We need a lithium-ion battery module for our electric car's traction pack. Twelve go in series in each pack, and we'll build about 500,000 modules a year. Each one should store at least 6 kWh and weigh no more than 35 kg. The inverter caps the full pack at 400 V when charged. Plan on 200 A continuous and 800 A for 10 seconds, with cells below 45 °C when the cooled pack floor is at 30 °C. It has to last ten years in the car, through 10 g vertical shocks.

The pack is already drawn. Each bay is 595 mm long, 235 mm wide and 112 mm high, and a module mustn't touch its neighbour even when old. The module lies on gap filler on the cooled floor. Four M10 bolts, 571 mm apart lengthwise and 204 mm across, go down into cross members whose tops are 28 mm above the module's underside, with 556 mm clear between them. Both power connections are at one end, for M6 bolts tightened to 9 N m. The monitoring plug comes down from above at that end: 22 ways, 36 x 11.5 mm, 14 mm over a 12 mm wide step, 12 mm deep, 75 N to push home. It must read every series stage and two temperatures. Keep at least 5 mm over the surface between bare terminals and any earthed metal. Fitters lift the module from above with four hooks; prove that for three times its weight.

Everything except the cells should come in under 60 euros. We're an ordinary car-parts firm: machining, moulding, press work, welding and electronics assembly, plus suppliers for castings, forgings, extrusions, rubber, powder metal, sheet work and springs.

---

**What the inverter and the bay settle**

1. **Eight series groups.** At 4.15 V per charged cell, 12 x 8 x 4.15 = 398 V. Nine groups would give 448 V. An even number also brings the current back to the end where it started, so both terminals share one end without a return bar.

2. **Three 78 Ah pouch cells per group.** That gives 8 x 3.67 V x 234 Ah = 6.87 kWh. Two per group would give 4.6 kWh. Cylindrical 21700 cells standing on the floor lose: about 275 fit in 550 x 220 mm, and at 18 Wh each that is 5 kWh.

3. **Long cells on edge, lengthwise.** Each is 510 x 95 x 8.6 mm with a lead at each end. The alternative is short pouches standing across the module. About 60 would fit, with 120 leads to weld instead of 48, and their swelling would add up along the length and push on the end plates.

**Holding cells that grow**

4. **A closed aluminium tube.** The shell is 225 x 108 mm outside with a 2.5 mm wall. A two-piece case would put long seams in tension: at an assumed 0.1 MPa, a 500 x 95 mm cell face pushes with 4.75 kN. Treated as hinged at its corners, the 103 mm wall sees 0.75 x 0.1 x 103² / 2.5² = 127 MPa, under the 170 MPa at which 6063-T6 yields; fatigue and the softened metal beside the end welds are still to be worked out. A steel tube of equal wall stiffness would add about 2.4 kg. The bay is 235 mm wide; I leave the rest of it for the walls to bow.

5. **Nine foam pads.** Cells and tape take 208 of the 220 mm inside. Nine 2 mm pads share the other 12 mm, a 33% squeeze. If they go solid at 70%, they still give 12 - 9 x 0.6 = 6.6 mm, or 3.2% of the cells' thickness.

6. **Heat goes down.** A 2 mm layer of filled urethane (2 W/m K) joins the cells' lower edges to the shell's floor. At an estimated 160 W loss, it costs 160 x 0.002 / (2 x 0.48 x 0.158) = 2.1 K, counting only the flat of each cell's edge, 24 x 6.6 mm. It also bonds the stack against shock. Shelves on the two busbar frames set its thickness and dam its ends.

**Ends that carry, lift and insulate**

7. **Cast end plates, laser-welded to the tube.** Each combines two mounting bosses, two lifting lugs and a ribbed wall. I choose A356 cast in steel dies by gravity, because the pressure-cast alloy available to us can't be welded. The bosses stand outside the plate, over the cross members, with feet milled at 28 mm and 11 mm holes for M10.

8. **Lugs.** Suppose two of the four carry three times 31 kg: 456 N each. The lug's roof is about 4.3 mm thick and spans 13.4 mm. Bending beside the countersunk hole is about 50 MPa.

9. **One front insulator with both terminal seats.** Separate seats would leave seams from terminal to casting. From the pad's end the surface path is 1.3 mm of rim and 5.0 mm down to the casting: 6.3 mm. A hollow cap, 7 mm high, covers each pad until its link goes on. It reaches the top of the window behind the pad and leaves a 0.4 mm slit; a flat lid of 1.5 mm would leave 4 mm open there. The corners of its square peg bite in the bolt hole. The insulator and the end plate leave only two adjoining sides of the cap free, too little to pinch, so a fin 16 mm long and 10 mm high stands on its roof. Fingers have 17.5 mm between the fin and the lifting lug, and its top, at 106 mm, stays below the case's.

10. **Captive plate nuts.** Each M6 nut is 10 x 20 x 6 mm in a pocket with 0.1 mm play a side, so it stops turning before the copper pad reaches its bed. The seat keys into the casting, which takes the 9 N m.

**Current and sensing**

11. **Flat copper bars, 4 mm thick.** Each group's three leads pass through a 2 mm slot in the frame, fold over a bar and are laser-welded. Six link bars take one bundle round an edge and one through a slot; the centre bar takes one round each edge. Round the slot, 2 x 8 x 4 = 64 mm² remains, so 200 A is 3.1 A/mm². The terminals narrow to 16.45 x 4 = 66 mm². At 800 A they heat by about 0.75 K/s, or 8 K in 10 s.

12. **Two small boards and a flat cable.** A single flexible circuit over the full length would use far more laminate, and the cost aim rules it out. Nine copper tabs, each with a relief loop, join bars to boards. Two thermistors sit on the stack, one on a middle group and one on an outer group.

13. **An upright socket on the front board.** Its rails stop on the insulator's liner after 0.3 mm at most, which limits how far the plug's push can strain the solder joints.

**How each piece is made at 500,000 a year**

- Shell: extruded, sawn, ends milled, floor drilled. One constant section, no lengthwise joint.
- End plates: gravity die cast with 2° draft; only bolt faces and holes are machined.
- Frames, insulators, cover, terminal caps, socket: injection moulded in flame-retardant plastic with draft. One slide forms both nut pockets.
- Bars, tabs, pins, nuts: stamped from strip; the nuts are then drilled, tapped and plated.
- Pads and tapes: die cut.
- Boards: etched, then fitted with their parts and soldered.
- Bought: cells, thermistors, the flat cable, and the boards' connectors.

**Assembly**

1. Press the pins into the socket. Fit tabs and socket to the front board, and tabs to the rear board.
2. Stake bars and boards to the frames; weld the tabs to the bars.
3. Stack cells, tapes and pads, reversing polarity from group to group.
4. Push the frames over the leads; fold and weld the leads.
5. Fit thermistors, cable and cover.
6. Squeeze the stack to 218 mm between two 0.5 mm steel blades, slide it and the shell together, and draw out the blades.
7. Stake the insulators to the end plates and drop in the nuts. Slide the front plate on and cap both terminals at once. Weld the plates on with all four feet held in one plane, then stake the frames' posts.
8. Inject resin through the floor until it shows at the vents.

**Check against the brief**

- Energy: met, 6.87 kWh against 6; losing even a tenth to the 4.15 V stop leaves 6.18. Pack voltage: met at 398 V, provided that charging stops at 4.15 V per cell; 4.2 V would give 403 V. The buyer has yet to confirm that stop.
- Mass: met by estimate, about 31 kg against 35, of which cells are 25.8 kg.
- Bay: met when new, at 590 x 225.6 x 108.3 mm including weld lips. Old: to be tested; I estimate up to about 2.1 mm of elastic bow per side.
- Bolts: met at 571 x 204 mm, feet at 28 mm; the ribs span 554 mm between the cross members.
- 200 A and 800 A: the bars carry 3.1 A/mm² and gain about 8 K in 10 s, the cells' aluminium leads about 25 K. Steady temperatures at 200 A have to be worked out; the whole current path is to be tested.
- Cells below 45 °C: to be tested.
- Ten years: to be tested. Pads and wall bow together absorb an estimated 5.2% growth; beyond that the case bulges for good.
- 10 g: to be tested. The load is 3,040 N, or 0.04 MPa over the flats of the cells' lower edges.
- Terminals at one end, M6: met. 9 N m: to be tested.
- Surface path: met at the terminal pads outside the case, 6.3 mm; inside the closed case, the bars keep over 5 mm round the frames' rims.
- Plug: sizes and 22 ways met. Nine taps and four thermistor wires need 13 of them, but the boards' tracks aren't in the model yet; 75 N push to be tested.
- Lifting: to be proof-tested; about 50 MPa calculated.
- 60 euros: not costed. The constant extruded section, flat bars, small boards and combined front insulator serve it.
- 500,000 a year: not shown; cycle times and the number of dies and stations come first.

The trade-offs I accept: a welded module is exchanged whole, and the case isn't watertight. Its terminals are always live: 160 W at 200 A means 160 / 200² = 4 mΩ, so a spanner or lifting chain across both would draw about 8 x 4.15 / 0.004 = 8,300 A from charged cells and burn the fitter. So each wears an insulating cap. The fitter pulls off one at a time by its fin, just before that terminal's link goes on, and puts it back as soon as the link comes off. The caps' grip is still to be tested, and the pack has to cover the bolted links, which the caps don't fit over. I still need the buyer's answer on that cover. The front mounting bolts need an inside drive or a slim socket. Their washers press on the casting at an estimated 130 MPa under 25 kN, still to be tested. A vent for a failing cell's gas isn't in the model and must be sized and added before release.

design.py (build123d, millimetres) builds the pieces and their assembly, and ends with product, the parts list, where each made piece names the folder of its shop programs. Its other words: joins: how the copies of a body hold; after: joints that move first; flexible: thin and springy; cables: drawn only; order: each copy with the way it comes from, and how far; stands: false if it is held, hung or bolted down; mounted: what a wall, door or bench holds; along: threaded on before the wire is fixed; part_of: the larger machine; in_place: wound, tied or threaded where it sits; yearly: how many are made in a year; spec: the ratings, loads, sizes and flows of such a product; tools: tool points with their payload; harnesses: wires and cables with their ends, holds and runs, cut to length. Part 1 of 2:

FILE: design.py
"""Traction battery module: 24 pouch cells, 8S3P, 29.4 V, 234 Ah, in a laser-welded aluminium case.

The pack's controller guards the cells through the sensing socket; the main fuse and the contactors belong to the pack.
"""
from functools import cache
from math import copysign, radians, tan

from build123d import *


# Case
LENGTH, WIDTH, HEIGHT, CORNER = 590, 225, 108, 4
REACH, FLANGE = 21, 2.5  # lugs and bosses beyond an end plate's face; the rim that is welded to the shell
SHELL_WALL, CUT_R = 2.5, 1
PLAY, CASE_PLAY, LEAD_IN = 0.2, 0.5, 0.6  # between small mouldings; against the extrusion and the castings; at mouths
RESIN_ROWS = {-235: 3, -120: 6, 0: 3, 120: 6, 235: 3}  # x and diameter of the vent and fill holes in the floor
FACE = LENGTH / 2 - REACH
SHELL_END, INNER_R = FACE - FLANGE, CORNER - SHELL_WALL
INNER_Y, ROOF = WIDTH / 2 - SHELL_WALL, HEIGHT - SHELL_WALL
SIDES, STANDING = (-1, 1), (Align.CENTER, Align.CENTER, Align.MIN)

# End plates. For the pieces at either end, x counts outward from the plate's face.
PLATE_WALL, CAST_WALL, CAST_R = 4, 3, 1.5
CAST_DRAFT = 2  # gravity die casting, since the shop's pressure-cast alloy can't be welded
LEAN = tan(radians(CAST_DRAFT))
BEAD, BEAD_W, BEAD_BREAK, BEAD_END = 0.3, 1.5, 27, 6  # the lip that melts into the weld bead stops short of the middle and the corners
BROW_X, BROW_Y, BROW_Z = 1.5, 55, (100, 107.5)
LUG_X, LUG_Y, LUG_W, LUG_TOP, LUG_HOLE = 13, 44, 23, 103, 8
LUG_FOOT, LUG_WALL = 84, 4.5
BOSS_Y, BOSS_FOOT, BOSS_TOP, BOSS_R = (90, 112), 28, 70, 4
MOUNT_X, MOUNT_Y, MOUNT_HOLE, SPOT_D = 11.5, 102, 11, 22.5  # ISO 273 clearance for M10; room for an ISO 7089 washer or a flange head
STOCK, CHAMFER = 1, 0.4
FLAT_X, FLAT_Y_HOOD, FLAT_Y, FLAT_R = MOUNT_X - SPOT_D / 2, MOUNT_Y - SPOT_D / 2, 89, 6.5  # where the milled bolt faces begin
HOOD_Y, HOOD_TOP, LEDGE, SLOPE_END, BLEND_R = 91.5, 97, 83.5, 15.5, 2
HOOD_FOOT, WINDOW_Y, WINDOW_TOP = 62, (53, 96.5), 99  # the casting keeps 6.3 of creepage from the terminals
SILL = LEDGE - LEAN * (REACH + PLATE_WALL)
OPENING_Y, OPENING_STEP_Y, BRIDGE_X, BRIDGE = 22, 10, 0.5, 103.5  # the socket's opening in the hood
RIB_W, RIB_H, RIB_DRAFT, BAY_W, BAY_H = 4, 3, 10, 54, 22  # a grid of ribs round nine bays
BAY_Y, BAY_Z, STAKE_Y, STAKE_HOLE = (-58, 0, 58), (23, 49, 75), (-70, 0, 70), 4.2
FRONT_STAKES, REAR_STAKES = ([(y, z) for y in STAKE_Y for z in rows] for rows in (BAY_Z[:2], BAY_Z[::2]))
POSTS, POST_D, RECESS = [(side * 103.5, 90) for side in SIDES], 5.5, 8  # a busbar frame is staked to its plate here, the heads sunk flush

# Cell stack
SERIES, PARALLEL, CELL_VOLTS = 8, 3, 3.67
CELL_L, CELL_H, CELL_T, CELL_R = 510, 95, 8.6, 1  # as new; charge and age bring it to about 9
TAPE_L, TAPE_H, TAPE_T = 485, 88, 0.1  # double-sided tape between the cells of a group
CELL_PITCH = CELL_T + TAPE_T
SEAL_L, SEAL_T, SEAM_W, SEAM_H = 5, 0.8, 6, 1.5  # sealed ends and folded top seam
LEAD_W, LEAD_T, LEAD_Z, LEAD_FOLD = 45, 0.4, 38, 10
GATHER, GATHER_R = 40, 3  # seal and lead of a side cell lean toward the middle of the group in one line
FOAM_T, FOAM_GAP = 2, 1.3  # a pad on each side of every group, drawn free and squeezed by a third
RESIN_T, RESIN_END = 2, 240  # the frames' shelves carry the cells at this height and dam the resin
BODY_END, CELL_FOOT = CELL_L / 2 - SEAL_L, SHELL_WALL + RESIN_T
GROUP, STACK_TOP = PARALLEL * CELL_PITCH - TAPE_T + FOAM_GAP, CELL_FOOT + CELL_H + SEAM_H
GROUP_Y = [(g - (SERIES - 1) / 2) * GROUP for g in range(SERIES)]
FOAM_Y = [(g - SERIES / 2) * GROUP for g in range(SERIES + 1)]

# Busbars: 64 mm2 at the least
BAR_T, BAR_H, BAR_R, BAR_FACE, BAR_GAP = 4, 64, 2, -9, 1  # BAR_GAP: from a bundle of leads to the bar's edge
LINK_W, LEG_W, SLOT_W, SLOT_H, SLOT_R, SHOULDER = 37, 22, 4, 48, 1.5, 74
CENTRE_W, LINK_X, SLOT_X = GROUP - 2 * BAR_GAP, BAR_GAP + (LINK_W - GROUP) / 2, BAR_GAP + (GROUP - SLOT_W) / 2
BAR_BACK, BAR_FOOT, BAR_TOP = BAR_FACE - BAR_T, LEAD_Z - BAR_H / 2, LEAD_Z + BAR_H / 2
BAR_PEGS = (-26, 26)  # above and below the leads, midway between two bundles
FRONT_LINKS, REAR_LINKS, LEG_Y = [-2 * GROUP, 2 * GROUP], [k * GROUP for k in (-3, -1, 1, 3)], 3 * GROUP
PAD_X, PAD_Y, PAD_Z, PAD_W, PAD_END, PAD_HOLE = 11.5, 74, 89, 30, 19.5, 7.5  # terminal pads, for a link and an M6 bolt
NUT_D, NUT_W, NUT_L, NUT_H, NUT_R = 6, 10, 20, 6, 2  # ISO 261 M6 in a plate nut, which its pocket holds against 9 N m
NUT_Z, NUT_PLAY, PAD_PLAY = 78.7, 0.1, 0.4  # the nut meets its pocket before the pad meets its bed
SEAT_W, SEAT_TOP = 34, 88.7
WELL_W, WELL_L, WELL_DEPTH = 9.5, 18, 14  # under the pad, for the tip of an M6 x 20 through a link of 3

# Mouldings
DRAFT, SKIN, FRAME_WALL, WEB = 0.5, 1.5, 2, 1.2
PEG_D, PEG_HOLE, HEAD_D, HEAD_H = 3.8, 4, 5.6, 1  # heat-staked pegs
FRONT_RIBS, REAR_RIBS = (-70.5, -22, 22, 70.5), (-49, 0, 49)  # barriers between the bars
LEAD_SLOT, NOTCH_W, NOTCH_Z, TONGUE_W = 2 * BAR_GAP, 12, 99, 16
GUIDE_X, GUIDE_Z, FUNNEL, RAMP = BODY_END + CASE_PLAY - FACE, (-18, 0, 18), 10, 15  # ribs that guide the leads to their slots
COVER_Z, COVER_PLAY, BEVEL = ROOF - SKIN - PLAY / 2, 3, 1
INSULATOR_X, FRAME_X = -PLATE_WALL - SKIN, BAR_BACK - FRAME_WALL
FIT_Y, FIT_Z = (CASE_PLAY - INNER_Y, INNER_Y - CASE_PLAY), (SHELL_WALL + CASE_PLAY, ROOF - CASE_PLAY)
GUARD_Y, GUARD_W, GUARD_TOP, GUARD_R = 17.5, 2.5, 96, 0.8  # GUARD_Y: from the middle of a pad
LINER_Y, LINER_STEP_Y, CHEEK_TOP = 21, 9, 103
LINER_FOOT = 75.5
KEY_L, KEY_FOOT, KEY_END = 25, 68.5, PAD_X + NUT_W / 2 + NUT_PLAY + SKIN  # the box round the nut keys into the hood
CAP_X = PAD_PLAY - PAD_X, REACH - PAD_PLAY - PAD_X  # a terminal's cap, from the middle of the bolt hole
CAP_W, CAP_H = 2 * (GUARD_Y - PAD_PLAY) - GUARD_W, GUARD_TOP - PAD_Z
CAP_PEG, CAP_PEG_DRAFT = 5.9, 2  # square at its root; the corners bite 0.15 at the pad's face and enter freely at the tip
FIN_L, FIN_W, FIN_H = 16, 2, 10  # on the cap's roof, for two fingers

# Sensing
SOCKET_W, SOCKET_D, SOCKET_DEPTH, STEP_W, STEP_D = 36, 11.5, 12, 12, 2.5  # face of the 2 x 11 plug
SOCKET_X, SOCKET_Z, GRID_WALL, GRID_H = 7, 85.5, 1, 3
CATCH_W, CATCH_D, CATCH_Z = 6, 1, 9.5  # the lip under which the plug's latch hooks
SOCKET_FLOOR, SOCKET_PLAY, RAIL_W, FOOT_W = 2, 0.3, 2, 7
STEP_X = (SOCKET_D + PLAY) / 2 + STEP_D
SOCKET_PEGS = [(side * 21, SOCKET_Z - SOCKET_FLOOR) for side in SIDES]
LINER_X = SOCKET_X + SOCKET_D / 2 + WEB + SOCKET_PLAY  # inside of the liner, in front of the socket
LINER_Z = LINER_FOOT + SKIN, SOCKET_Z + SOCKET_DEPTH + SOCKET_PLAY
PIN_W, PIN_PITCH, PIN_COLUMNS, PIN_UP = 1, 3, 11, 9
PIN_T, PIN_BARB, PIN_HOLE, PIN_TAIL = 0.6, 0.15, 1.4, 1
PIN_ROWS = [(SOCKET_X - PIN_PITCH / 2, 81.5), (SOCKET_X + PIN_PITCH / 2, 79)]  # x of the contact, z of the tail
PIN_Y = [(k - (PIN_COLUMNS - 1) / 2) * PIN_PITCH for k in range(PIN_COLUMNS)]
BOARD_T, BOARD_Z = 1.6, (72, 95)
FRONT_BOARD_W, REAR_BOARD_W = 114, 134
BOARD_PEGS = [(y, 90) for y in (-29, 29)]
BOARD_X = BAR_FACE - BOARD_T
TAB_L, TAB_W, TAB_T, TAB_Z = 12, 4, 0.3, 71
LOOP_W, LOOP_H, LOOP_R = 2.4, 2.4, 0.3  # the relief loop between a tab's weld and its solder
FRONT_TAPS = {0: (-58, 77.5, 0), 2: (-35, TAB_Z, 90), 4: (8, TAB_Z, 90), 6: (35, TAB_Z, 90), 8: (58, 77.5, 180)}  # node: y, z, angle
REAR_TAPS = {1: (62, TAB_Z, 90), 3: (8, TAB_Z, 90), 5: (-8, TAB_Z, 90), 7: (-62, TAB_Z, 90)}
CABLE_X, CABLE_Y = FACE + BAR_FACE + 1, 40.5  # the flat cable runs at +y, the thermistors plug in at -y
CABLE_NETS = ["V1", "V3", "V5", "V7", "NTC2A", "NTC2B"]
TAP_AMPS, NTC_AMPS = 0.1, 0.001
NTC_X, NTC_L, NTC_W, NTC_T = 222, 14, 5, 1.1
NTC_FOAM, NTC_BOSS = 2, 0.5  # the foam is drawn free; a boss of the cover squeezes it to 1.4 with the cover against the roof
NTC_GROUPS = 3, 0  # the front thermistor reads the warm middle, the rear one the cool side
NTC_PLACES = [(end * NTC_X, GROUP_Y[g]) for end, g in zip((1, -1), NTC_GROUPS)]


def about(middle, size):
    return middle - size / 2, middle + size / 2


def on(side, span):
    return side * span[0], side * span[1]


def block(along, u, v, r=0, draft=0, mode=Mode.ADD, plane=Plane.YZ):
    """The rectangle u by v, extruded from along[0] to along[1] and narrowing by the draft on its way."""
    length = along[1] - along[0]
    with BuildPart() as prism:
        with BuildSketch() as root:
            Rectangle(abs(u[1] - u[0]), abs(v[1] - v[0]))
            if r:
                fillet(root.vertices(), r)
        extrude(amount=abs(length), taper=draft)
    add(plane * Pos(sum(u) / 2, sum(v) / 2, along[0]) * Rot(180 * (length < 0), 0, 0) * prism.part, mode=mode)


def mouth(face, depth, u, v, **how):
    """A lead-in of 45 degrees round the opening u by v, which runs out inside the opening."""
    u, v = (about(sum(span) / 2, span[1] - span[0] + 2 * abs(depth)) for span in (u, v))
    block((face, face + depth + copysign(PLAY, depth)), u, v, 0, 45, **how)


def pegs(places, root, top, staked):
    """Pegs along x through a piece whose face is at top. As moulded, the head's plastic is a point that finds the hole."""
    with Locations([Plane.YZ * Pos(y, z, root) for y, z in places]):
        Cylinder(PEG_D / 2, top - root, align=STANDING)
        with Locations((0, 0, top - root)):
            if staked:
                Cylinder(HEAD_D / 2, HEAD_H, align=STANDING)
            else:
                Cone(PEG_D / 2, PEG_D / 4, 12 / 7 * HEAD_H * (HEAD_D / PEG_D) ** 2, align=STANDING)


def make_shell():
    with BuildPart() as shell:
        block(about(0, 2 * SHELL_END), about(0, WIDTH), (0, HEIGHT), CORNER)
        block(about(0, 2 * SHELL_END), (-INNER_Y, INNER_Y), (SHELL_WALL, ROOF), INNER_R, mode=Mode.SUBTRACT)
        for x, d in RESIN_ROWS.items():
            with Locations([(x, y, SHELL_WALL) for y in GROUP_Y]):
                Hole(d / 2, SHELL_WALL)
    return shell.part


@cache
def plate_base():
    """What both end castings share: flange, spigot, weld lips, brow, ribs and mounting bosses."""
    stock = STOCK + LEAN * REACH
    with BuildPart() as base:
        block((-FLANGE, 0), about(0, WIDTH), (0, HEIGHT), CORNER)
        block((0, RIB_H), about(0, 2 * BOSS_Y[0] + 1), about(BAY_Z[1], 3 * BAY_H + 4 * RIB_W), CAST_R, RIB_DRAFT)
        for y in BAY_Y:
            for z in BAY_Z:
                block((RIB_H, 0), about(y, BAY_W), about(z, BAY_H), 2 * CAST_R, RIB_DRAFT, Mode.SUBTRACT)
        *floors, margin = base.faces().filter_by(Plane.YZ).group_by(Axis.X)[1].sort_by(SortBy.AREA)
        fillet(ShapeList(floors).edges() + margin.inner_wires().edges(), CAST_R)
        block((-FLANGE, -PLATE_WALL), FIT_Y, (SHELL_WALL, FIT_Z[1]), INNER_R, CAST_DRAFT)  # the spigot stands on the shell's floor
        with Locations([Plane.YZ * Pos(y, z, -HEAD_H) for y, z in POSTS]):
            Cone(RECESS / 2 - CHAMFER, RECESS / 2, HEAD_H, align=STANDING, mode=Mode.SUBTRACT)
        block((0, BROW_X), (-BROW_Y, BROW_Y), BROW_Z, 0, CAST_DRAFT)
        for side in SIDES:
            block((-FLANGE, BEAD_W - FLANGE), on(side, (BEAD_BREAK, WIDTH / 2 - BEAD_END)), (HEIGHT, HEIGHT + BEAD))
            block((-FLANGE, BEAD_W - FLANGE), on(side, (WIDTH / 2, WIDTH / 2 + BEAD)), (BEAD_END, HEIGHT - BEAD_END))
            block((0, REACH), on(side, BOSS_Y), (BOSS_FOOT - stock, BOSS_TOP + stock), 0, CAST_DRAFT)
        noses = base.edges().filter_by(Axis.Z).group_by(Axis.X)[-1].sort_by(Axis.Y)
        fillet([noses[0], noses[-1]], BOSS_R)
    return base.part


def front_plate_hollow():
    """The room in the hood and its windows, all open toward the cells."""
    inside = (-PLATE_WALL, REACH - CAST_WALL)
    opening = LINER_X + WEB + CASE_PLAY
    with BuildPart() as hollow:
        block(inside, about(0, 2 * (HOOD_Y - CAST_WALL)), (HOOD_FOOT + CAST_WALL, SILL - CAST_WALL), 2 * CAST_R, CAST_DRAFT)
        fillet(hollow.edges().group_by(Axis.X)[-1], CAST_R)
        block(inside, about(0, 2 * (LUG_Y - CAST_WALL) - LUG_W), (BAR_TOP, HOOD_TOP - CAST_WALL), CAST_R, CAST_DRAFT)
        block((-PLATE_WALL, opening), (-OPENING_Y, OPENING_Y), (SHOULDER, BRIDGE), 0, CAST_DRAFT)
        block((-PLATE_WALL, opening + STEP_D), (-OPENING_STEP_Y, OPENING_STEP_Y), (SHOULDER, BRIDGE), 0, CAST_DRAFT)
        for side in SIDES:
            block((-PLATE_WALL, REACH), on(side, WINDOW_Y), (SILL, WINDOW_TOP), CAST_R, CAST_DRAFT)
            block((-PLATE_WALL, KEY_END + PLAY), about(side * PAD_Y, KEY_L + 2 * PLAY), (KEY_FOOT - PLAY, PAD_Z), 0, CAST_DRAFT)
    return hollow.part


def front_casting():
    with BuildPart() as casting:
        block((0, REACH), about(0, 2 * (LUG_Y + CAST_R) - LUG_W), (BAR_TOP, BROW_Z[1]), 0, CAST_DRAFT)
        with BuildSketch(Plane.XZ):  # the cheeks slope down beside the socket
            Polygon((BROW_X, BROW_Z[1]), (SLOPE_END, HOOD_TOP), (REACH, HOOD_TOP - PLAY), (REACH, BROW_Z[1]), align=None)
        extrude(amount=LUG_Y, both=True, mode=Mode.SUBTRACT)
        add(plate_base())
        block((0, REACH), (-HOOD_Y, HOOD_Y), (HOOD_FOOT, PAD_Z), CAST_R, CAST_DRAFT)
        for side in SIDES:
            block((0, REACH), about(side * LUG_Y, LUG_W), (LUG_FOOT, LUG_TOP), 0, CAST_DRAFT)
            block((REACH, CAST_R), about(side * LUG_Y, LUG_W - 2 * LUG_WALL), (LUG_FOOT, LUG_TOP - LUG_WALL),
                  CAST_R, CAST_DRAFT, Mode.SUBTRACT)  # room for the lifting hook
        roots = casting.edges().filter_by_position(Axis.Z, HOOD_TOP - 1, BROW_Z[0]).filter_by_position(Axis.X, RIB_H, REACH - 1)
        fillet(roots.filter_by(lambda edge: abs(edge.center().Y) < LUG_Y - LUG_W / 2 + 1), BLEND_R)  # the lugs blend into the cheeks
        block((REACH, BRIDGE_X), (-OPENING_Y, OPENING_Y), (BROW_Z[0], HEIGHT + 1), 0, CAST_DRAFT, Mode.SUBTRACT)  # the plug's way in
        add(front_plate_hollow(), mode=Mode.SUBTRACT)
    return casting.part


def rear_casting():
    with BuildPart() as casting:
        for side in SIDES:
            block((0, REACH), about(side * LUG_Y, LUG_W), (LUG_FOOT, LUG_TOP), 0, CAST_DRAFT)
            block((REACH, 0), about(side * LUG_Y, LUG_W - 2 * LUG_WALL), (BAR_TOP, LUG_TOP - LUG_WALL),
                  CAST_R, CAST_DRAFT, Mode.SUBTRACT)
        with BuildSketch(Plane.XZ):  # each lug stands on two gussets
            Polygon((RIB_H, LUG_FOOT), (REACH, LUG_FOOT), (REACH, LUG_TOP - 2 * LUG_WALL), align=None)
        extrude(amount=HOOD_Y, both=True, mode=Mode.SUBTRACT)
        add(plate_base())
    return casting.part


def machined(casting, top_flat_y, stakes):
    """Bolt faces milled; mounting, lifting and stake holes drilled."""
    with BuildPart() as plate:
        add(casting)
        for side in SIDES:
            for z, way, y in ((BOSS_TOP, 1, top_flat_y), (BOSS_FOOT, -1, FLAT_Y)):
                block((z, z + way * REACH), (FLAT_X, 2 * REACH), on(side, (y, WIDTH)), FLAT_R, mode=Mode.SUBTRACT, plane=Plane.XY)
            with Locations((MOUNT_X, side * MOUNT_Y, BOSS_TOP)):
                CounterSinkHole(MOUNT_HOLE / 2, MOUNT_HOLE / 2 + CHAMFER, BOSS_TOP - BOSS_FOOT, 90)
            with Locations((LUG_X, side * LUG_Y, LUG_TOP)):
                CounterSinkHole(LUG_HOLE / 2, LUG_HOLE / 2 + 2 * CHAMFER, 2 * LUG_WALL, 90)
        with Locations([Plane.YZ * Pos(y, z) for y, z in stakes + POSTS]):
            Hole(STAKE_HOLE / 2, PLATE_WALL)
    return plate.part


def make_front_plate():
    return machined(front_casting(), FLAT_Y_HOOD, FRONT_STAKES)


def make_rear_plate():
    return machined(rear_casting(), FLAT_Y, REAR_STAKES)


def make_cell(lean):
    """The pouch, standing on its long edge; its sealed ends lean toward +y. Both ends are alike: the leads give the poles."""
    with BuildPart() as cell:
        block((-BODY_END, BODY_END), about(0, CELL_T), (0, CELL_H), CELL_R)
        block((-BODY_END, BODY_END), about(0, SEAM_W), (CELL_H, CELL_H + SEAM_H))
        with BuildSketch():
            for end in SIDES:
                with Locations((end * BODY_END, 0)):
                    Rectangle(2 * SEAL_L, SEAL_T, rotation=end * lean)
        extrude(amount=CELL_H)
    return cell.part


def make_lead(layer):
    """A cell's foil lead, gathered to the middle of its group and folded toward +y. Layer 0 lies on the bar, 1 and 2 over it."""
    y, x = 1 - layer, BAR_FACE + (layer + 0.5) * LEAD_T
    root, way = Vector(BODY_END - FACE, y * CELL_PITCH), Vector(1, 0).rotate(Axis.Z, -y * GATHER)
    knee = root.X + (CELL_PITCH - LEAD_T) / tan(radians(GATHER)), y * LEAD_T
    with BuildPart() as lead:
        with BuildSketch():
            with BuildLine():
                FilletPolyline(root, *[knee] * abs(y), (x, y * LEAD_T), (x, LEAD_FOLD), radius=[GATHER_R] * abs(y) + [(layer + 1.5) * LEAD_T])
                offset(amount=LEAD_T / 2)
            make_face()
        extrude(amount=LEAD_W / 2, both=True)
        split(bisect_by=Plane(root + way * SEAL_L, z_dir=way))
    return lead.part


def sheet(length, width, thickness):
    with BuildPart() as piece:
        with BuildSketch():
            RectangleRounded(length, width, CUT_R)
        extrude(amount=thickness)
    return piece.part


def make_stack_tape():
    return sheet(TAPE_L, TAPE_H, TAPE_T)


def make_compression_pad():
    return sheet(2 * BODY_END, CELL_H, FOAM_T)


def make_thermal_resin():
    with BuildPart() as resin:
        block((-RESIN_END, RESIN_END), (-INNER_Y, INNER_Y), (SHELL_WALL, ROOF), INNER_R)
        split(bisect_by=Plane.XY.offset(CELL_FOOT), keep=Keep.BOTTOM)
        for x, d in RESIN_ROWS.items():  # it plugs the holes in the floor
            with Locations([(x, y) for y in GROUP_Y]):
                Cylinder(d / 2, SHELL_WALL, align=STANDING)
    return resin.part


def make_top_cover():
    with BuildPart() as cover:
        block((0, SKIN), about(0, 2 * (FACE + INSULATOR_X - COVER_PLAY)), about(0, 2 * (INNER_Y - 2 * CASE_PLAY)), CORNER, plane=Plane.XY)
        chamfer(cover.edges().group_by(Axis.Z)[-1], BEVEL)  # leads it in under the roof
        for end, play in ((1, PLAY), (-1, COVER_PLAY)):  # the front frame's tongue locates it; it grows with heat toward the rear
            block((0, SKIN), about(end * (FACE + FRAME_X + FRAME_WALL / 2), FRAME_WALL + 2 * play), about(0, TONGUE_W + 2 * PLAY),
                  mode=Mode.SUBTRACT, plane=Plane.XY)
        for y in GROUP_Y:  # the ribs keep the cells down while the resin is injected; the thermistors' wires cross beyond their ends
            block((0, STACK_TOP + PLAY - COVER_Z), (-NTC_X, NTC_X), about(y + copysign(CELL_PITCH, y), WEB), 0, DRAFT, plane=Plane.XY)
        for x, y in NTC_PLACES:
            block((0, -NTC_BOSS), about(x, NTC_L + 2 * COVER_PLAY), about(y, CELL_PITCH + COVER_PLAY), CUT_R, RAMP, plane=Plane.XY)
    return cover.part


def make_link_bar():
    """Flat, about its peg holes. One bundle of leads comes round the -x edge, the next through the slot."""
    with BuildPart() as bar:
        with BuildSketch():
            with Locations((LINK_X, 0)):
                RectangleRounded(LINK_W, BAR_H, BAR_R)
            with Locations((SLOT_X, 0)):
                RectangleRounded(SLOT_W, SLOT_H, SLOT_R, mode=Mode.SUBTRACT)
            with Locations([(0, z) for z in BAR_PEGS]):
                Circle(PEG_HOLE / 2, mode=Mode.SUBTRACT)
        extrude(amount=BAR_T)
    return bar.part


def make_centre_bar():
    """The middle link takes a bundle round each edge."""
    with BuildPart() as bar:
        with BuildSketch():
            RectangleRounded(CENTRE_W, BAR_H, BAR_R)
            with Locations([(0, z) for z in BAR_PEGS]):
                Circle(PEG_HOLE / 2, mode=Mode.SUBTRACT)
        extrude(amount=BAR_T)
    return bar.part


def terminal_leg(side):
    """Corners (y, z) of a terminal's upright leg, from one end of the bend round to the other."""
    inner, outer = about(PAD_Y, PAD_W)
    edge, bend = GROUP_Y[-1] - BAR_GAP, PAD_Z - 2 * BAR_T
    corners = [(inner, bend), (inner, SHOULDER), (edge - LEG_W, SHOULDER), (edge - LEG_W, BAR_FOOT),
               (edge, BAR_FOOT), (edge, BAR_TOP), (outer, SHOULDER), (outer, bend)]
    return [(side * y, z) for y, z in corners][::side]


def make_terminal(side):
    with BuildPart() as bar:
        with BuildSketch(Plane.YZ.offset(BAR_BACK)) as leg:
            Polygon(*terminal_leg(side), align=None)
            fillet(leg.vertices().sort_by(Axis.Y)[:-2], BAR_R)
        extrude(amount=BAR_T)
        revolve(bar.faces().sort_by(Axis.Z)[-1], Axis((BAR_FACE + BAR_T, 0, PAD_Z - 2 * BAR_T), (0, 1, 0)), 90)
        block((BAR_FACE + BAR_T, PAD_END), about(side * PAD_Y, PAD_W), (PAD_Z - BAR_T, PAD_Z))
        fillet(bar.edges().filter_by(Axis.Z).group_by(Axis.X)[-1], BAR_R)
        with Locations((PAD_X, side * PAD_Y, PAD_Z)):
            Hole(PAD_HOLE / 2, BAR_T)
        with Locations([Plane.YZ * Pos(side * LEG_Y, LEAD_Z + z, BAR_FACE) for z in BAR_PEGS]):
            Hole(PEG_HOLE / 2, BAR_T)
    return bar.part


def make_terminal_nut():
    with BuildPart() as nut:
        with BuildSketch():
            RectangleRounded(NUT_W, NUT_L, NUT_R)
            Circle(NUT_D / 2, mode=Mode.SUBTRACT)
        extrude(amount=NUT_H)
    return nut.part


def make_terminal_cap():
    """About the bolt hole in the pad's face, open downward. It keeps tools and chains off the live pad until the link goes on."""
    with BuildPart() as cap:
        block((0, CAP_H), CAP_X, about(0, CAP_W), CUT_R, DRAFT, plane=Plane.XY)
        block((CAP_H, CAP_H + FIN_H), about(0, FIN_L), about(0, FIN_W), GUARD_R, DRAFT, plane=Plane.XY)
        block((0, CAP_H - SKIN), (CAP_X[0] + SKIN, CAP_X[1] - SKIN), about(0, CAP_W - 2 * SKIN), CUT_R, DRAFT, Mode.SUBTRACT, Plane.XY)
        block((CAP_H - SKIN, -BAR_T), about(0, CAP_PEG), about(0, CAP_PEG), 0, CAP_PEG_DRAFT, plane=Plane.XY)
        block((-BAR_T, CAP_H - SKIN), about(0, CAP_PEG / 2), about(0, CAP_PEG / 2), 0, DRAFT, Mode.SUBTRACT, Plane.XY)
    return cap.part


def frame_hollow():
    """Open toward the cells: a funnel to each slot, and a core in each post."""
    with BuildPart() as hollow:
        for y in GROUP_Y:
            mouth(GUIDE_X, FUNNEL, about(y, LEAD_SLOT), about(LEAD_Z, SLOT_H))
        with BuildSketch(Plane.YZ.offset(FRAME_X)):
            with Locations(POSTS):
                Circle(POST_D / 2 - SKIN)
        extrude(amount=INSULATOR_X - FRAME_X - FRAME_WALL, taper=2 * DRAFT)
    return hollow.part


@cache
def frame_base():
    """What both busbar frames share: a tray with two posts, and behind it guides for the leads and a shelf for the cells."""
    top, shelf = COVER_Z - PLAY, (about(0, 2 * (INNER_Y - INNER_R)), (SHELL_WALL, CELL_FOOT))
    with BuildPart() as tray:
        block((FRAME_X, INSULATOR_X), FIT_Y, (FIT_Z[0], top), CUT_R + SKIN, DRAFT)
        block((INSULATOR_X, BAR_BACK), (FIT_Y[0] + SKIN, FIT_Y[1] - SKIN), (FIT_Z[0] + SKIN, top - SKIN), CUT_R, DRAFT, Mode.SUBTRACT)
        fillet(tray.faces().filter_by(Plane.YZ).sort_by(Axis.X)[1].edges(), SKIN / 2)
        block((FRAME_X, BAR_BACK), about(0, TONGUE_W), (NOTCH_Z, FIT_Z[1]), 0, DRAFT)
        for z in GUIDE_Z:
            block((FRAME_X, GUIDE_X), FIT_Y, about(LEAD_Z + z, SKIN), 0, DRAFT)
        with BuildSketch(Plane.YZ.offset(BAR_BACK)):
            with Locations(POSTS):
                Circle(POST_D / 2)
        extrude(amount=INSULATOR_X - BAR_BACK, taper=DRAFT)
        add(frame_hollow(), mode=Mode.SUBTRACT)
        for y in GROUP_Y:
            block((BAR_BACK, FRAME_X), about(y, LEAD_SLOT), about(LEAD_Z, SLOT_H), mode=Mode.SUBTRACT)
        block((FRAME_X, RESIN_END - FACE), *shelf, 0, DRAFT)
        chamfer(tray.edges().group_by(Axis.X)[0].sort_by(Axis.Z)[-1], BEVEL)
        block((FRAME_X, BAR_BACK), *shelf, 0, RAMP)  # the shelf rides up onto the shell's floor
        for y in FOAM_Y[1:-1]:  # walls between the leads of neighbouring groups
            block((FRAME_X, GUIDE_X), about(y, SKIN), (FIT_Z[0], NOTCH_Z), 0, DRAFT)
        for side in SIDES:
            block((INSULATOR_X, FRAME_X), about(side * CABLE_Y, NOTCH_W), (NOTCH_Z, HEIGHT), CUT_R, DRAFT, Mode.SUBTRACT)
    return tray.part


def frame(bars, ribs, board_w, board_stakes, staked):
    """Pegs hold the bars and the board; those on the posts hold the tray's rim against the insulator and the end plate."""
    with BuildPart() as tray:
        for y in ribs:
            block((BAR_BACK, INSULATOR_X), about(y, WEB), (FIT_Z[0] + 1, TAB_Z), 0, DRAFT)
        for z in (BOARD_Z[0] + 2, BOARD_Z[1] - 1):
            block((BAR_BACK, BOARD_X), about(0, board_w), about(z, WEB), 0, DRAFT)
        pegs(POSTS, INSULATOR_X, -HEAD_H, staked)
        lower, upper = ([(y, LEAD_Z + z) for y in bars] for z in BAR_PEGS)
        with Locations([Plane.YZ * Pos(y, z, BAR_BACK) for y, z in lower + BOARD_PEGS]):
            Cylinder(PEG_D / 2, BAR_T, align=STANDING)  # a bar's lower peg only locates it
        pegs(upper + board_stakes, BAR_BACK, BAR_FACE, staked)
        add(frame_base())
    return tray.part


def make_front_frame(staked=True):
    """Its board is clamped under the socket, whose pegs pass through both."""
    with BuildPart() as tray:
        add(frame([-LEG_Y, *FRONT_LINKS, 0, LEG_Y], FRONT_RIBS, FRONT_BOARD_W, [], staked))
        with Locations([Plane.YZ * Pos(y, z, FRAME_X) for y, z in SOCKET_PEGS]):
            Cylinder(PEG_HOLE / 2 + WEB, BOARD_X - FRAME_X, align=STANDING)
            Cylinder(PEG_HOLE / 2, BOARD_X - FRAME_X, align=STANDING, mode=Mode.SUBTRACT)
    return tray.part


def make_rear_frame(staked=True):
    return frame(REAR_LINKS, REAR_RIBS, REAR_BOARD_W, BOARD_PEGS, staked)


def insulator_hollow():
    """Open toward the cells: the socket's room in its liner, the pads' beds, and the cores behind the nuts."""
    liner, bed = about(0, 2 * (LINER_Y - WEB)), about(PAD_Z - BAR_T / 2, BAR_T + 2 * PAD_PLAY)
    with BuildPart() as hollow:
        for side in SIDES:
            pad = about(side * PAD_Y, PAD_W + 2 * PAD_PLAY)
            block((INSULATOR_X, PAD_END + PLAY), pad, bed, 0, DRAFT)
            mouth(INSULATOR_X, LEAD_IN, pad, bed)
            block((INSULATOR_X, PAD_X - NUT_W / 2 - NUT_PLAY - FRAME_WALL), about(side * PAD_Y, KEY_L - 2 * FRAME_WALL),
                  (KEY_FOOT + FRAME_WALL, SILL), CUT_R, CAST_DRAFT)
        fillet(hollow.edges().group_by(Axis.X)[-1].group_by(SortBy.LENGTH)[0], BAR_R)
        block((INSULATOR_X, LINER_X), liner, LINER_Z, 0, DRAFT)
        block((INSULATOR_X, LINER_X + STEP_D), about(0, 2 * (LINER_STEP_Y - WEB)), LINER_Z, 0, DRAFT)
        mouth(INSULATOR_X, LEAD_IN, liner, LINER_Z)
    return hollow.part


def nut_pockets(top=PAD_Z):
    """Open upward, each with a blind well for the bolt's tip."""
    with BuildPart() as pockets:
        for side in SIDES:
            block((NUT_Z, top), about(PAD_X, NUT_W + 2 * NUT_PLAY), about(side * PAD_Y, NUT_L + 2 * NUT_PLAY), NUT_R, -DRAFT, plane=Plane.XY)
            block((NUT_Z, PAD_Z - BAR_T - WELL_DEPTH), about(PAD_X, WELL_W), about(side * PAD_Y, WELL_L), NUT_R, DRAFT, plane=Plane.XY)
    return pockets.part


def insulator_wall(stakes, staked):
    with BuildPart() as wall:
        block((INSULATOR_X, -PLATE_WALL), FIT_Y, FIT_Z, INNER_R)
        with Locations([Plane.YZ * Pos(y, z, -PLATE_WALL) for y, z in POSTS]):
            Hole(PEG_HOLE / 2, SKIN)
        pegs(stakes, -PLATE_WALL, 0, staked)
    return wall.part


def make_front_insulator(staked=True):
    """One moulding with both terminal seats, so that no seam leads from a terminal to the casting."""
    nose, foot = LINER_X + WEB, SILL - SKIN
    with BuildPart() as insulator:
        for side in SIDES:  # the liner's cheeks follow those of the hood
            block((-PLATE_WALL, nose), on(side, (LINER_Y - WEB, LINER_Y)), (HOOD_TOP - 1, CHEEK_TOP), 0, DRAFT)
        with BuildSketch(Plane.XZ):
            Polygon((BROW_X, BROW_Z[1]), (SLOPE_END, HOOD_TOP - 1), (REACH, HOOD_TOP - 1), (REACH, BROW_Z[1]), align=None)
        extrude(amount=LUG_Y, both=True, mode=Mode.SUBTRACT)
        for side in SIDES:  # a seat, and the guards that line its window; the one beside the lug runs out to its end
            block((-PLATE_WALL, REACH), about(side * PAD_Y, SEAT_W), (foot, SEAT_TOP), 0, DRAFT)
            block((-PLATE_WALL, REACH), about(side * (PAD_Y - GUARD_Y), GUARD_W), (foot, GUARD_TOP), GUARD_R, DRAFT)
            block((-PLATE_WALL, 0), about(side * (PAD_Y + GUARD_Y), GUARD_W), (foot, GUARD_TOP), GUARD_R, DRAFT)
            block((-PLATE_WALL, 0), about(side * PAD_Y, 2 * GUARD_Y), (GUARD_TOP - SKIN, GUARD_TOP), 0, DRAFT)
        split(bisect_by=Plane((REACH, 0, LEDGE), z_dir=(-LEAN, 0, 1)))  # the seats lie on the drafted sills
        for side in SIDES:
            block((-PLATE_WALL, KEY_END), about(side * PAD_Y, KEY_L), (KEY_FOOT, SEAT_TOP - SKIN), CAST_R, CAST_DRAFT)
        add(insulator_wall(FRONT_STAKES, staked))
        block((-PLATE_WALL, nose), (-LINER_Y, LINER_Y), (LINER_FOOT, HOOD_TOP), 0, DRAFT)
        block((-PLATE_WALL, nose + STEP_D), (-LINER_STEP_Y, LINER_STEP_Y), (LINER_FOOT, HOOD_TOP), 0, DRAFT)
        block((-PLATE_WALL, BRIDGE_X), about(0, 2 * LINER_Y - WEB), (HOOD_TOP, LINER_Z[1] + SKIN), 0, DRAFT)  # roof over the pins' tails
        add(insulator_hollow(), mode=Mode.SUBTRACT)
        add(nut_pockets(), mode=Mode.SUBTRACT)
    return insulator.part


def make_rear_insulator(staked=True):
    return insulator_wall(REAR_STAKES, staked)


def board(width, peg_places, pin_rows):
    """Flat: its x and y are the end's y and z."""
    with BuildPart() as laminate:
        block((0, BOARD_T), about(0, width), BOARD_Z, plane=Plane.XY)
        with Locations(peg_places):
            Hole(PEG_HOLE / 2)
        for _, z in pin_rows:
            with Locations([(y, z) for y in PIN_Y]):
                Hole(PIN_HOLE / 2)
    return laminate.part


def make_front_board():
    return board(FRONT_BOARD_W, BOARD_PEGS + SOCKET_PEGS, PIN_ROWS)


def make_rear_board():
    return board(REAR_BOARD_W, BOARD_PEGS, [])


def catch_window():
    """Through the socket's floor, up to the underside of the catch."""
    with BuildPart() as window:
        block((-SOCKET_FLOOR, CATCH_Z), (STEP_X - STEP_D, STEP_X + PLAY), about(0, CATCH_W + 2 * PLAY), 0, DRAFT, plane=Plane.XY)
    return window.part


def make_socket(staked=True):
    """About the middle of its floor, open upward. The feet of two rails are staked through board and frame; the liner stops the rails as the plug is pushed or pulled."""
    back, front, top = BAR_FACE - SOCKET_X, SOCKET_D / 2 + WEB, (-SOCKET_FLOOR, SOCKET_DEPTH)
    rail = (SOCKET_W / 2 + WEB - RAIL_W, SOCKET_W / 2 + WEB)
    contacts = PIN_PITCH, PIN_PITCH, len(PIN_ROWS), PIN_COLUMNS
    with BuildPart() as socket:
        block(top, (-front, front), about(0, SOCKET_W + 2 * WEB), 0, DRAFT, plane=Plane.XY)
        block(top, (0, front + STEP_D), about(0, STEP_W + 2 * WEB), 0, DRAFT, plane=Plane.XY)
        for side in SIDES:
            block(top, (back, 0), on(side, rail), 0, DRAFT, plane=Plane.XY)
            block((-SOCKET_FLOOR, LINER_Z[0] + SOCKET_PLAY - SOCKET_Z), (back, front), on(side, rail), 0, DRAFT, plane=Plane.XY)
        for y, _ in SOCKET_PEGS:
            for z in about(-SOCKET_FLOOR, 2 * FOOT_W - RAIL_W):
                block((-SOCKET_FLOOR, z), (back, back + RAIL_W), about(y, FOOT_W), 0, DRAFT, plane=Plane.XY)
        with Locations(Pos(back, 0, -SOCKET_Z) * Rot(0, 0, 180)):
            pegs(SOCKET_PEGS, -RAIL_W / 2, BAR_FACE - FRAME_X, staked)
        for room in ((about(0, SOCKET_D + PLAY), about(0, SOCKET_W + SOCKET_PLAY)), ((0, STEP_X), about(0, STEP_W + PLAY))):
            block((0, SOCKET_DEPTH), *room, 0, -DRAFT, Mode.SUBTRACT, Plane.XY)  # the plug has its play at the floor; the room widens upward
            mouth(SOCKET_DEPTH, -LEAD_IN, *room, mode=Mode.SUBTRACT, plane=Plane.XY)
        with BuildSketch():  # a grid of low walls parts the contacts
            Rectangle(len(PIN_ROWS) * PIN_PITCH + GRID_WALL, PIN_COLUMNS * PIN_PITCH + GRID_WALL)
            with GridLocations(*contacts):
                Rectangle(PIN_PITCH - GRID_WALL, PIN_PITCH - GRID_WALL, mode=Mode.SUBTRACT)
        extrude(amount=GRID_H)
        with BuildSketch():
            with GridLocations(*contacts):
                Rectangle(PIN_W, PIN_T)
        extrude(amount=-SOCKET_FLOOR, mode=Mode.SUBTRACT)
        with BuildSketch(Plane.XZ):  # the catch has a ramp above and a square face below
            Polygon((STEP_X + PLAY, CATCH_Z), (STEP_X + PLAY, SOCKET_DEPTH - LEAD_IN + PLAY),
                    (STEP_X - CATCH_D, CATCH_Z + CATCH_D / 2), (STEP_X - CATCH_D, CATCH_Z), align=None)
        extrude(amount=CATCH_W / 2, both=True)
        add(catch_window(), mode=Mode.SUBTRACT)
    return socket.part


def pin_outline(row):
    """Corners (x, z) of a right-angle contact, about the point where it leaves the socket's floor: point, barbs, shoulder, tail."""
    x, z = PIN_ROWS[row]
    half, end, (low, high) = PIN_W / 2, BOARD_X - PIN_TAIL - x, about(z - SOCKET_Z, PIN_W)
    flank = [(PIN_W, -SOCKET_FLOOR), (half, -SOCKET_FLOOR), (half, -SOCKET_FLOOR / 2), (half + PIN_BARB, -SOCKET_FLOOR / 2),
             (half, 0), (half, PIN_UP - PIN_W), (half / 2, PIN_UP)]
    return [*flank, *[(-u, v) for u, v in flank[::-1]], (-PIN_W, high), (end, high), (end, low), (PIN_W, low)]


def make_pin(row):
    with BuildPart() as pin:
        with BuildSketch(Plane.XZ):
            Polygon(*pin_outline(row), align=None)
        extrude(amount=PIN_T / 2, both=True)
    return pin.part


def make_sense_tab():
    half = [(TAB_L, TAB_T / 2), (LOOP_W / 2, TAB_T / 2), (LOOP_W / 2, LOOP_H + TAB_T / 2)]
    with BuildPart() as tab:
        with BuildSketch(Plane.XZ):
            with BuildLine():
                FilletPolyline(*half, *[(-x, z) for x, z in half[::-1]], radius=LOOP_R + TAB_T / 2)
                offset(amount=TAB_T / 2)
            make_face()
        extrude(amount=TAB_W, both=True)
        add(sheet(TAB_L, TAB_W, 2 * LOOP_H), mode=Mode.INTERSECT)
    return tab.part


def make_thermistor():
    return sheet(NTC_L, NTC_W, NTC_T)


def make_thermistor_pad():
    return sheet(NTC_L, CELL_PITCH, NTC_FOAM)


if __name__ == "__main__":
    front, rear = Pos(FACE, 0, 0), Rot(0, 0, 180) * Pos(FACE, 0, 0)

    def upright(x, y=0, z=0, turn=0):
        return Plane.YZ.location * Pos(y, z, x) * Rot(0, 0, turn)

    def bundle(g, node):
        """Where the leads of group g meet a node: even nodes are in front, and the leads fold toward the middle."""
        end, y = (rear, -GROUP_Y[g]) if node % 2 else (front, GROUP_Y[g])
        return end * Pos(0, y, LEAD_Z) * Rot(180 * (y > 0), 0, 0)

    minus, plus = ([bundle(g, g + pole) for g in range(SERIES)] for pole in (0, 1))
    cell, side_cell, leads = make_cell(0), make_cell(GATHER), [make_lead(layer) for layer in range(PARALLEL)]
    link, tab, foam, tape = make_link_bar(), make_sense_tab(), make_compression_pad(), make_stack_tape()
    nut, cap, short_pin, long_pin = make_terminal_nut(), make_terminal_cap(), make_pin(0), make_pin(1)
    ntc, ntc_pad = make_thermistor(), make_thermistor_pad()
    assembly = Compound(children=[
        Location() * make_shell(),  # Shell-1
        front * make_front_plate(),  # Front plate-1
        rear * make_rear_plate(),  # Rear plate-1
        *[Pos(0, y, CELL_FOOT) * cell for y in GROUP_Y],  # Cell
        *[Pos(0, y + side * CELL_PITCH, CELL_FOOT) * Rot(0, 0, 180 * (side > 0)) * side_cell for y in GROUP_Y for side in SIDES],  # Side cell
        *[place * leads[0] for place in plus],  # Inner plus lead
        *[place * leads[1] for place in plus],  # Middle plus lead
        *[place * leads[2] for place in plus],  # Outer plus lead
        *[place * leads[0] for place in minus],  # Inner minus lead
        *[place * leads[1] for place in minus],  # Middle minus lead
        *[place * leads[2] for place in minus],  # Outer minus lead
        *[Pos(0, y + (side * CELL_PITCH - TAPE_T) / 2, CELL_FOOT + CELL_H / 2) * Rot(-90, 0, 0) * tape for y in GROUP_Y for side in SIDES],  # Stack tape
        *[Pos(0, y - FOAM_T / 2, CELL_FOOT + CELL_H / 2) * Rot(-90, 0, 0) * foam for y in FOAM_Y],  # Compression pad
        Location() * make_thermal_resin(),  # Thermal resin-1
        Pos(0, 0, COVER_Z) * make_top_cover(),  # Top cover-1
        front * make_front_frame(),  # Front frame-1
        rear * make_rear_frame(),  # Rear frame-1
        front * make_front_insulator(),  # Front insulator-1
        rear * make_rear_insulator(),  # Rear insulator-1
        *[front * upright(BAR_BACK, y, LEAD_Z, 180 * (y > 0)) * link for y in FRONT_LINKS],  # Link bar
        *[rear * upright(BAR_BACK, y, LEAD_Z, 180 * (y > 0)) * link for y in REAR_LINKS],  # Link bar
        front * upright(BAR_BACK, 0, LEAD_Z) * make_centre_bar(),  # Centre bar-1
        front * make_terminal(-1),  # Minus terminal-1
        front * make_terminal(1),  # Plus terminal-1
        *[front * Pos(PAD_X, side * PAD_Y, NUT_Z) * nut for side in SIDES],  # Terminal nut
        *[front * Pos(PAD_X, side * PAD_Y, PAD_Z) * cap for side in SIDES],  # Terminal cap
        front * upright(BOARD_X) * make_front_board(),  # Front board-1
        rear * upright(BOARD_X) * make_rear_board(),  # Rear board-1
        *[front * upright(BAR_FACE, *tap) * tab for tap in FRONT_TAPS.values()],  # Sense tab
        *[rear * upright(BAR_FACE, *tap) * tab for tap in REAR_TAPS.values()],  # Sense tab
        front * Pos(SOCKET_X, 0, SOCKET_Z) * make_socket(),  # Socket-1
        *[front * Pos(PIN_ROWS[0][0], y, SOCKET_Z) * short_pin for y in PIN_Y],  # Short pin
        *[front * Pos(PIN_ROWS[1][0], y, SOCKET_Z) * long_pin for y in PIN_Y],  # Long pin
        *[Pos(x, y, STACK_TOP) * ntc for x, y in NTC_PLACES],  # Thermistor
        *[Pos(x, y, STACK_TOP + NTC_T) * ntc_pad for x, y in NTC_PLACES],  # Thermistor pad
    ])


def made(name, material, finish, **more):
    return {name: {"folder": name.lower().replace(" ", "_"), "material": material, "finish": finish, **more}}


def copies(name, count):
    return [f"{name}-{k + 1}" for k in range(count)]


CELL = f"lithium-ion pouch cell NMC {CELL_VOLTS} V 78 Ah, {CELL_L} x {CELL_H} x {CELL_T}, with a foil lead at each end"
LAYERS, POLES = ("Inner", "Middle", "Outer"), ("minus", "plus")
STACK = [name for g in range(SERIES) for name in (f"Side cell-{2 * g + 1}", f"Cell-{g + 1}", f"Side cell-{2 * g + 2}")]
FACINGS = [name for g in range(SERIES) for name in (f"Stack tape-{2 * g + 1}", f"Stack tape-{2 * g + 2}", f"Compression pad-{g + 2}")]
LEADS = [[f"{layer} {pole} lead-{g + 1}" for pole in POLES] for g, y in enumerate(GROUP_Y) for layer in (LAYERS if y > 0 else LAYERS[::-1])]
# The bars in the order of the current; group g, counted from 0, lies between nodes g and g + 1.
NODES = ["Minus terminal-1", "Link bar-6", "Link bar-1", "Link bar-5", "Centre bar-1", "Link bar-4", "Link bar-2", "Link bar-3", "Plus terminal-1"]
TABS = dict(zip([*FRONT_TAPS, *REAR_TAPS], copies("Sense tab", SERIES + 1)))
PINS = copies("Short pin", PIN_COLUMNS) + copies("Long pin", PIN_COLUMNS)
ENDS = ("Front", "Rear")
UP, DOWN, FORE, AFT = [0, 0, 1], [0, 0, -1], [1, 0, 0], [-1, 0, 0]

product = {
    "name": "EV lithium-ion battery module, 8S3P, 6.85 kWh",
    "yearly": 500000,
    "part_of": "traction battery pack",
    "pieces": {
        **made("Shell", "aluminium 6063-T6", "aluminium"),
        **made("Front plate", "aluminium A356", "cast aluminium"),
        **made("Rear plate", "aluminium A356", "cast aluminium"),
        # One kind of pouch: the middle one of each group, and the two beside it, whose sealed ends are bent toward it
        **{name: {"bought": CELL, "finish": "aluminium", "grams": 1070} for name in ("Cell", "Side cell")},
        # The leads are part of the cell, trimmed and formed here: straight as the frame goes on, then folded over the bar
        **{f"{layer} plus lead": {"bought": CELL, "finish": "aluminium", "grams": 1, "flexible": True} for layer in LAYERS},
        **{f"{layer} minus lead": {"bought": CELL, "finish": "nickel", "grams": 4, "flexible": True} for layer in LAYERS},
        **made("Stack tape", "polyester film", "white plastic"),  # with acrylic adhesive on both faces
        **made("Compression pad", "foam", "black foam"),  # urethane foam with adhesive where it meets a cell
        **made("Thermal resin", "cast polyurethane", "#4a86c8 plastic"),  # a mineral-filled grade of 2 W/m K
        **made("Top cover", "PP V0", "black plastic"),
        **made("Front frame", "PBT-GF30 V0", "black plastic", set=True),
        **made("Rear frame", "PBT-GF30 V0", "black plastic", set=True),
        **made("Front insulator", "PBT-GF30 V0", "black plastic", set=True),
        **made("Rear insulator", "PBT-GF30 V0", "black plastic", set=True),
        **made("Link bar", "copper ETP", "copper"),
        **made("Centre bar", "copper ETP", "copper"),
        **made("Minus terminal", "copper ETP", "nickel"),  # on both terminals only the pad is plated and the leg is bare
        **made("Plus terminal", "copper ETP", "nickel"),
        **made("Terminal nut", "structural steel S355", "nickel"),
        **made("Terminal cap", "PP V0", "#e8701a plastic"),
        **made("Front board", "FR4", "green plastic"),
        **made("Rear board", "FR4", "green plastic"),
        **made("Sense tab", "copper ETP", "copper"),
        **made("Socket", "PBT-GF30 V0", "black plastic", set=True),
        **made("Short pin", "brass C260", "tin"),
        **made("Long pin", "brass C260", "tin"),
        "Thermistor": {"bought": "NTC thermistor 10 kOhm B3380, flat, with leads", "finish": "#b8742a plastic", "grams": 0.3},
        **made("Thermistor pad", "foam", "black foam"),
    },
    "joins": [
        *[[f"{end} plate-1", "Shell-1", "weld"] for end in ENDS],  # a laser seam, flush along the floor
        *[[f"{end} insulator-1", f"{end} plate-1", "stake"] for end in ENDS],
        *[[f"{end} frame-1", f"{end} {other}-1", "stake"] for end in ENDS for other in ("insulator", "plate")],
        ["Rear frame-1", "Rear board-1", "stake"],
        *[[f"{ENDS[n % 2]} frame-1", bar, "stake"] for n, bar in enumerate(NODES)],
        # One row of laser spots goes through all three folded leads into the bar
        *[[f"Inner {pole} lead-{g + 1}", NODES[g + k], "weld"] for g in range(SERIES) for k, pole in enumerate(POLES)],
        *[[f"Middle {pole} lead-{g + 1}", f"{layer} {pole} lead-{g + 1}", "weld"] for g in range(SERIES) for pole in POLES for layer in LAYERS[::2]],
        # Tapes, pads and thermistors stick by pressure-sensitive adhesive
        ["Compression pad-1", STACK[0], "glue"], *[[facing, pouch, "glue"] for k, facing in enumerate(FACINGS) for pouch in STACK[k:k + 2]],
        *[["Thermal resin-1", other, "glue"] for other in ["Shell-1", *STACK]],
        *[[tab, f"{ENDS[n % 2]} board-1", "solder"] for n, tab in TABS.items()],
        *[[tab, NODES[n], "weld"] for n, tab in TABS.items()],  # laser spots
        ["Socket-1", "Front board-1", "stake"], ["Socket-1", "Front frame-1", "stake"],
        *[[pin, "Socket-1", "press"] for pin in PINS],  # pushed in to the shoulder and held by two barbs that bite the slot's ends
        *[[pin, "Front board-1", "solder"] for pin in PINS],
        # The caps are pulled off by their fins, one at a time, as the links go on
        ["Terminal cap-1", "Minus terminal-1", "press"], ["Terminal cap-2", "Plus terminal-1", "press"],
        *[[f"Thermistor-{k}", other, "glue"] for k, g in enumerate(NTC_GROUPS, 1) for other in (f"Cell-{g + 1}", f"Thermistor pad-{k}")],
    ],
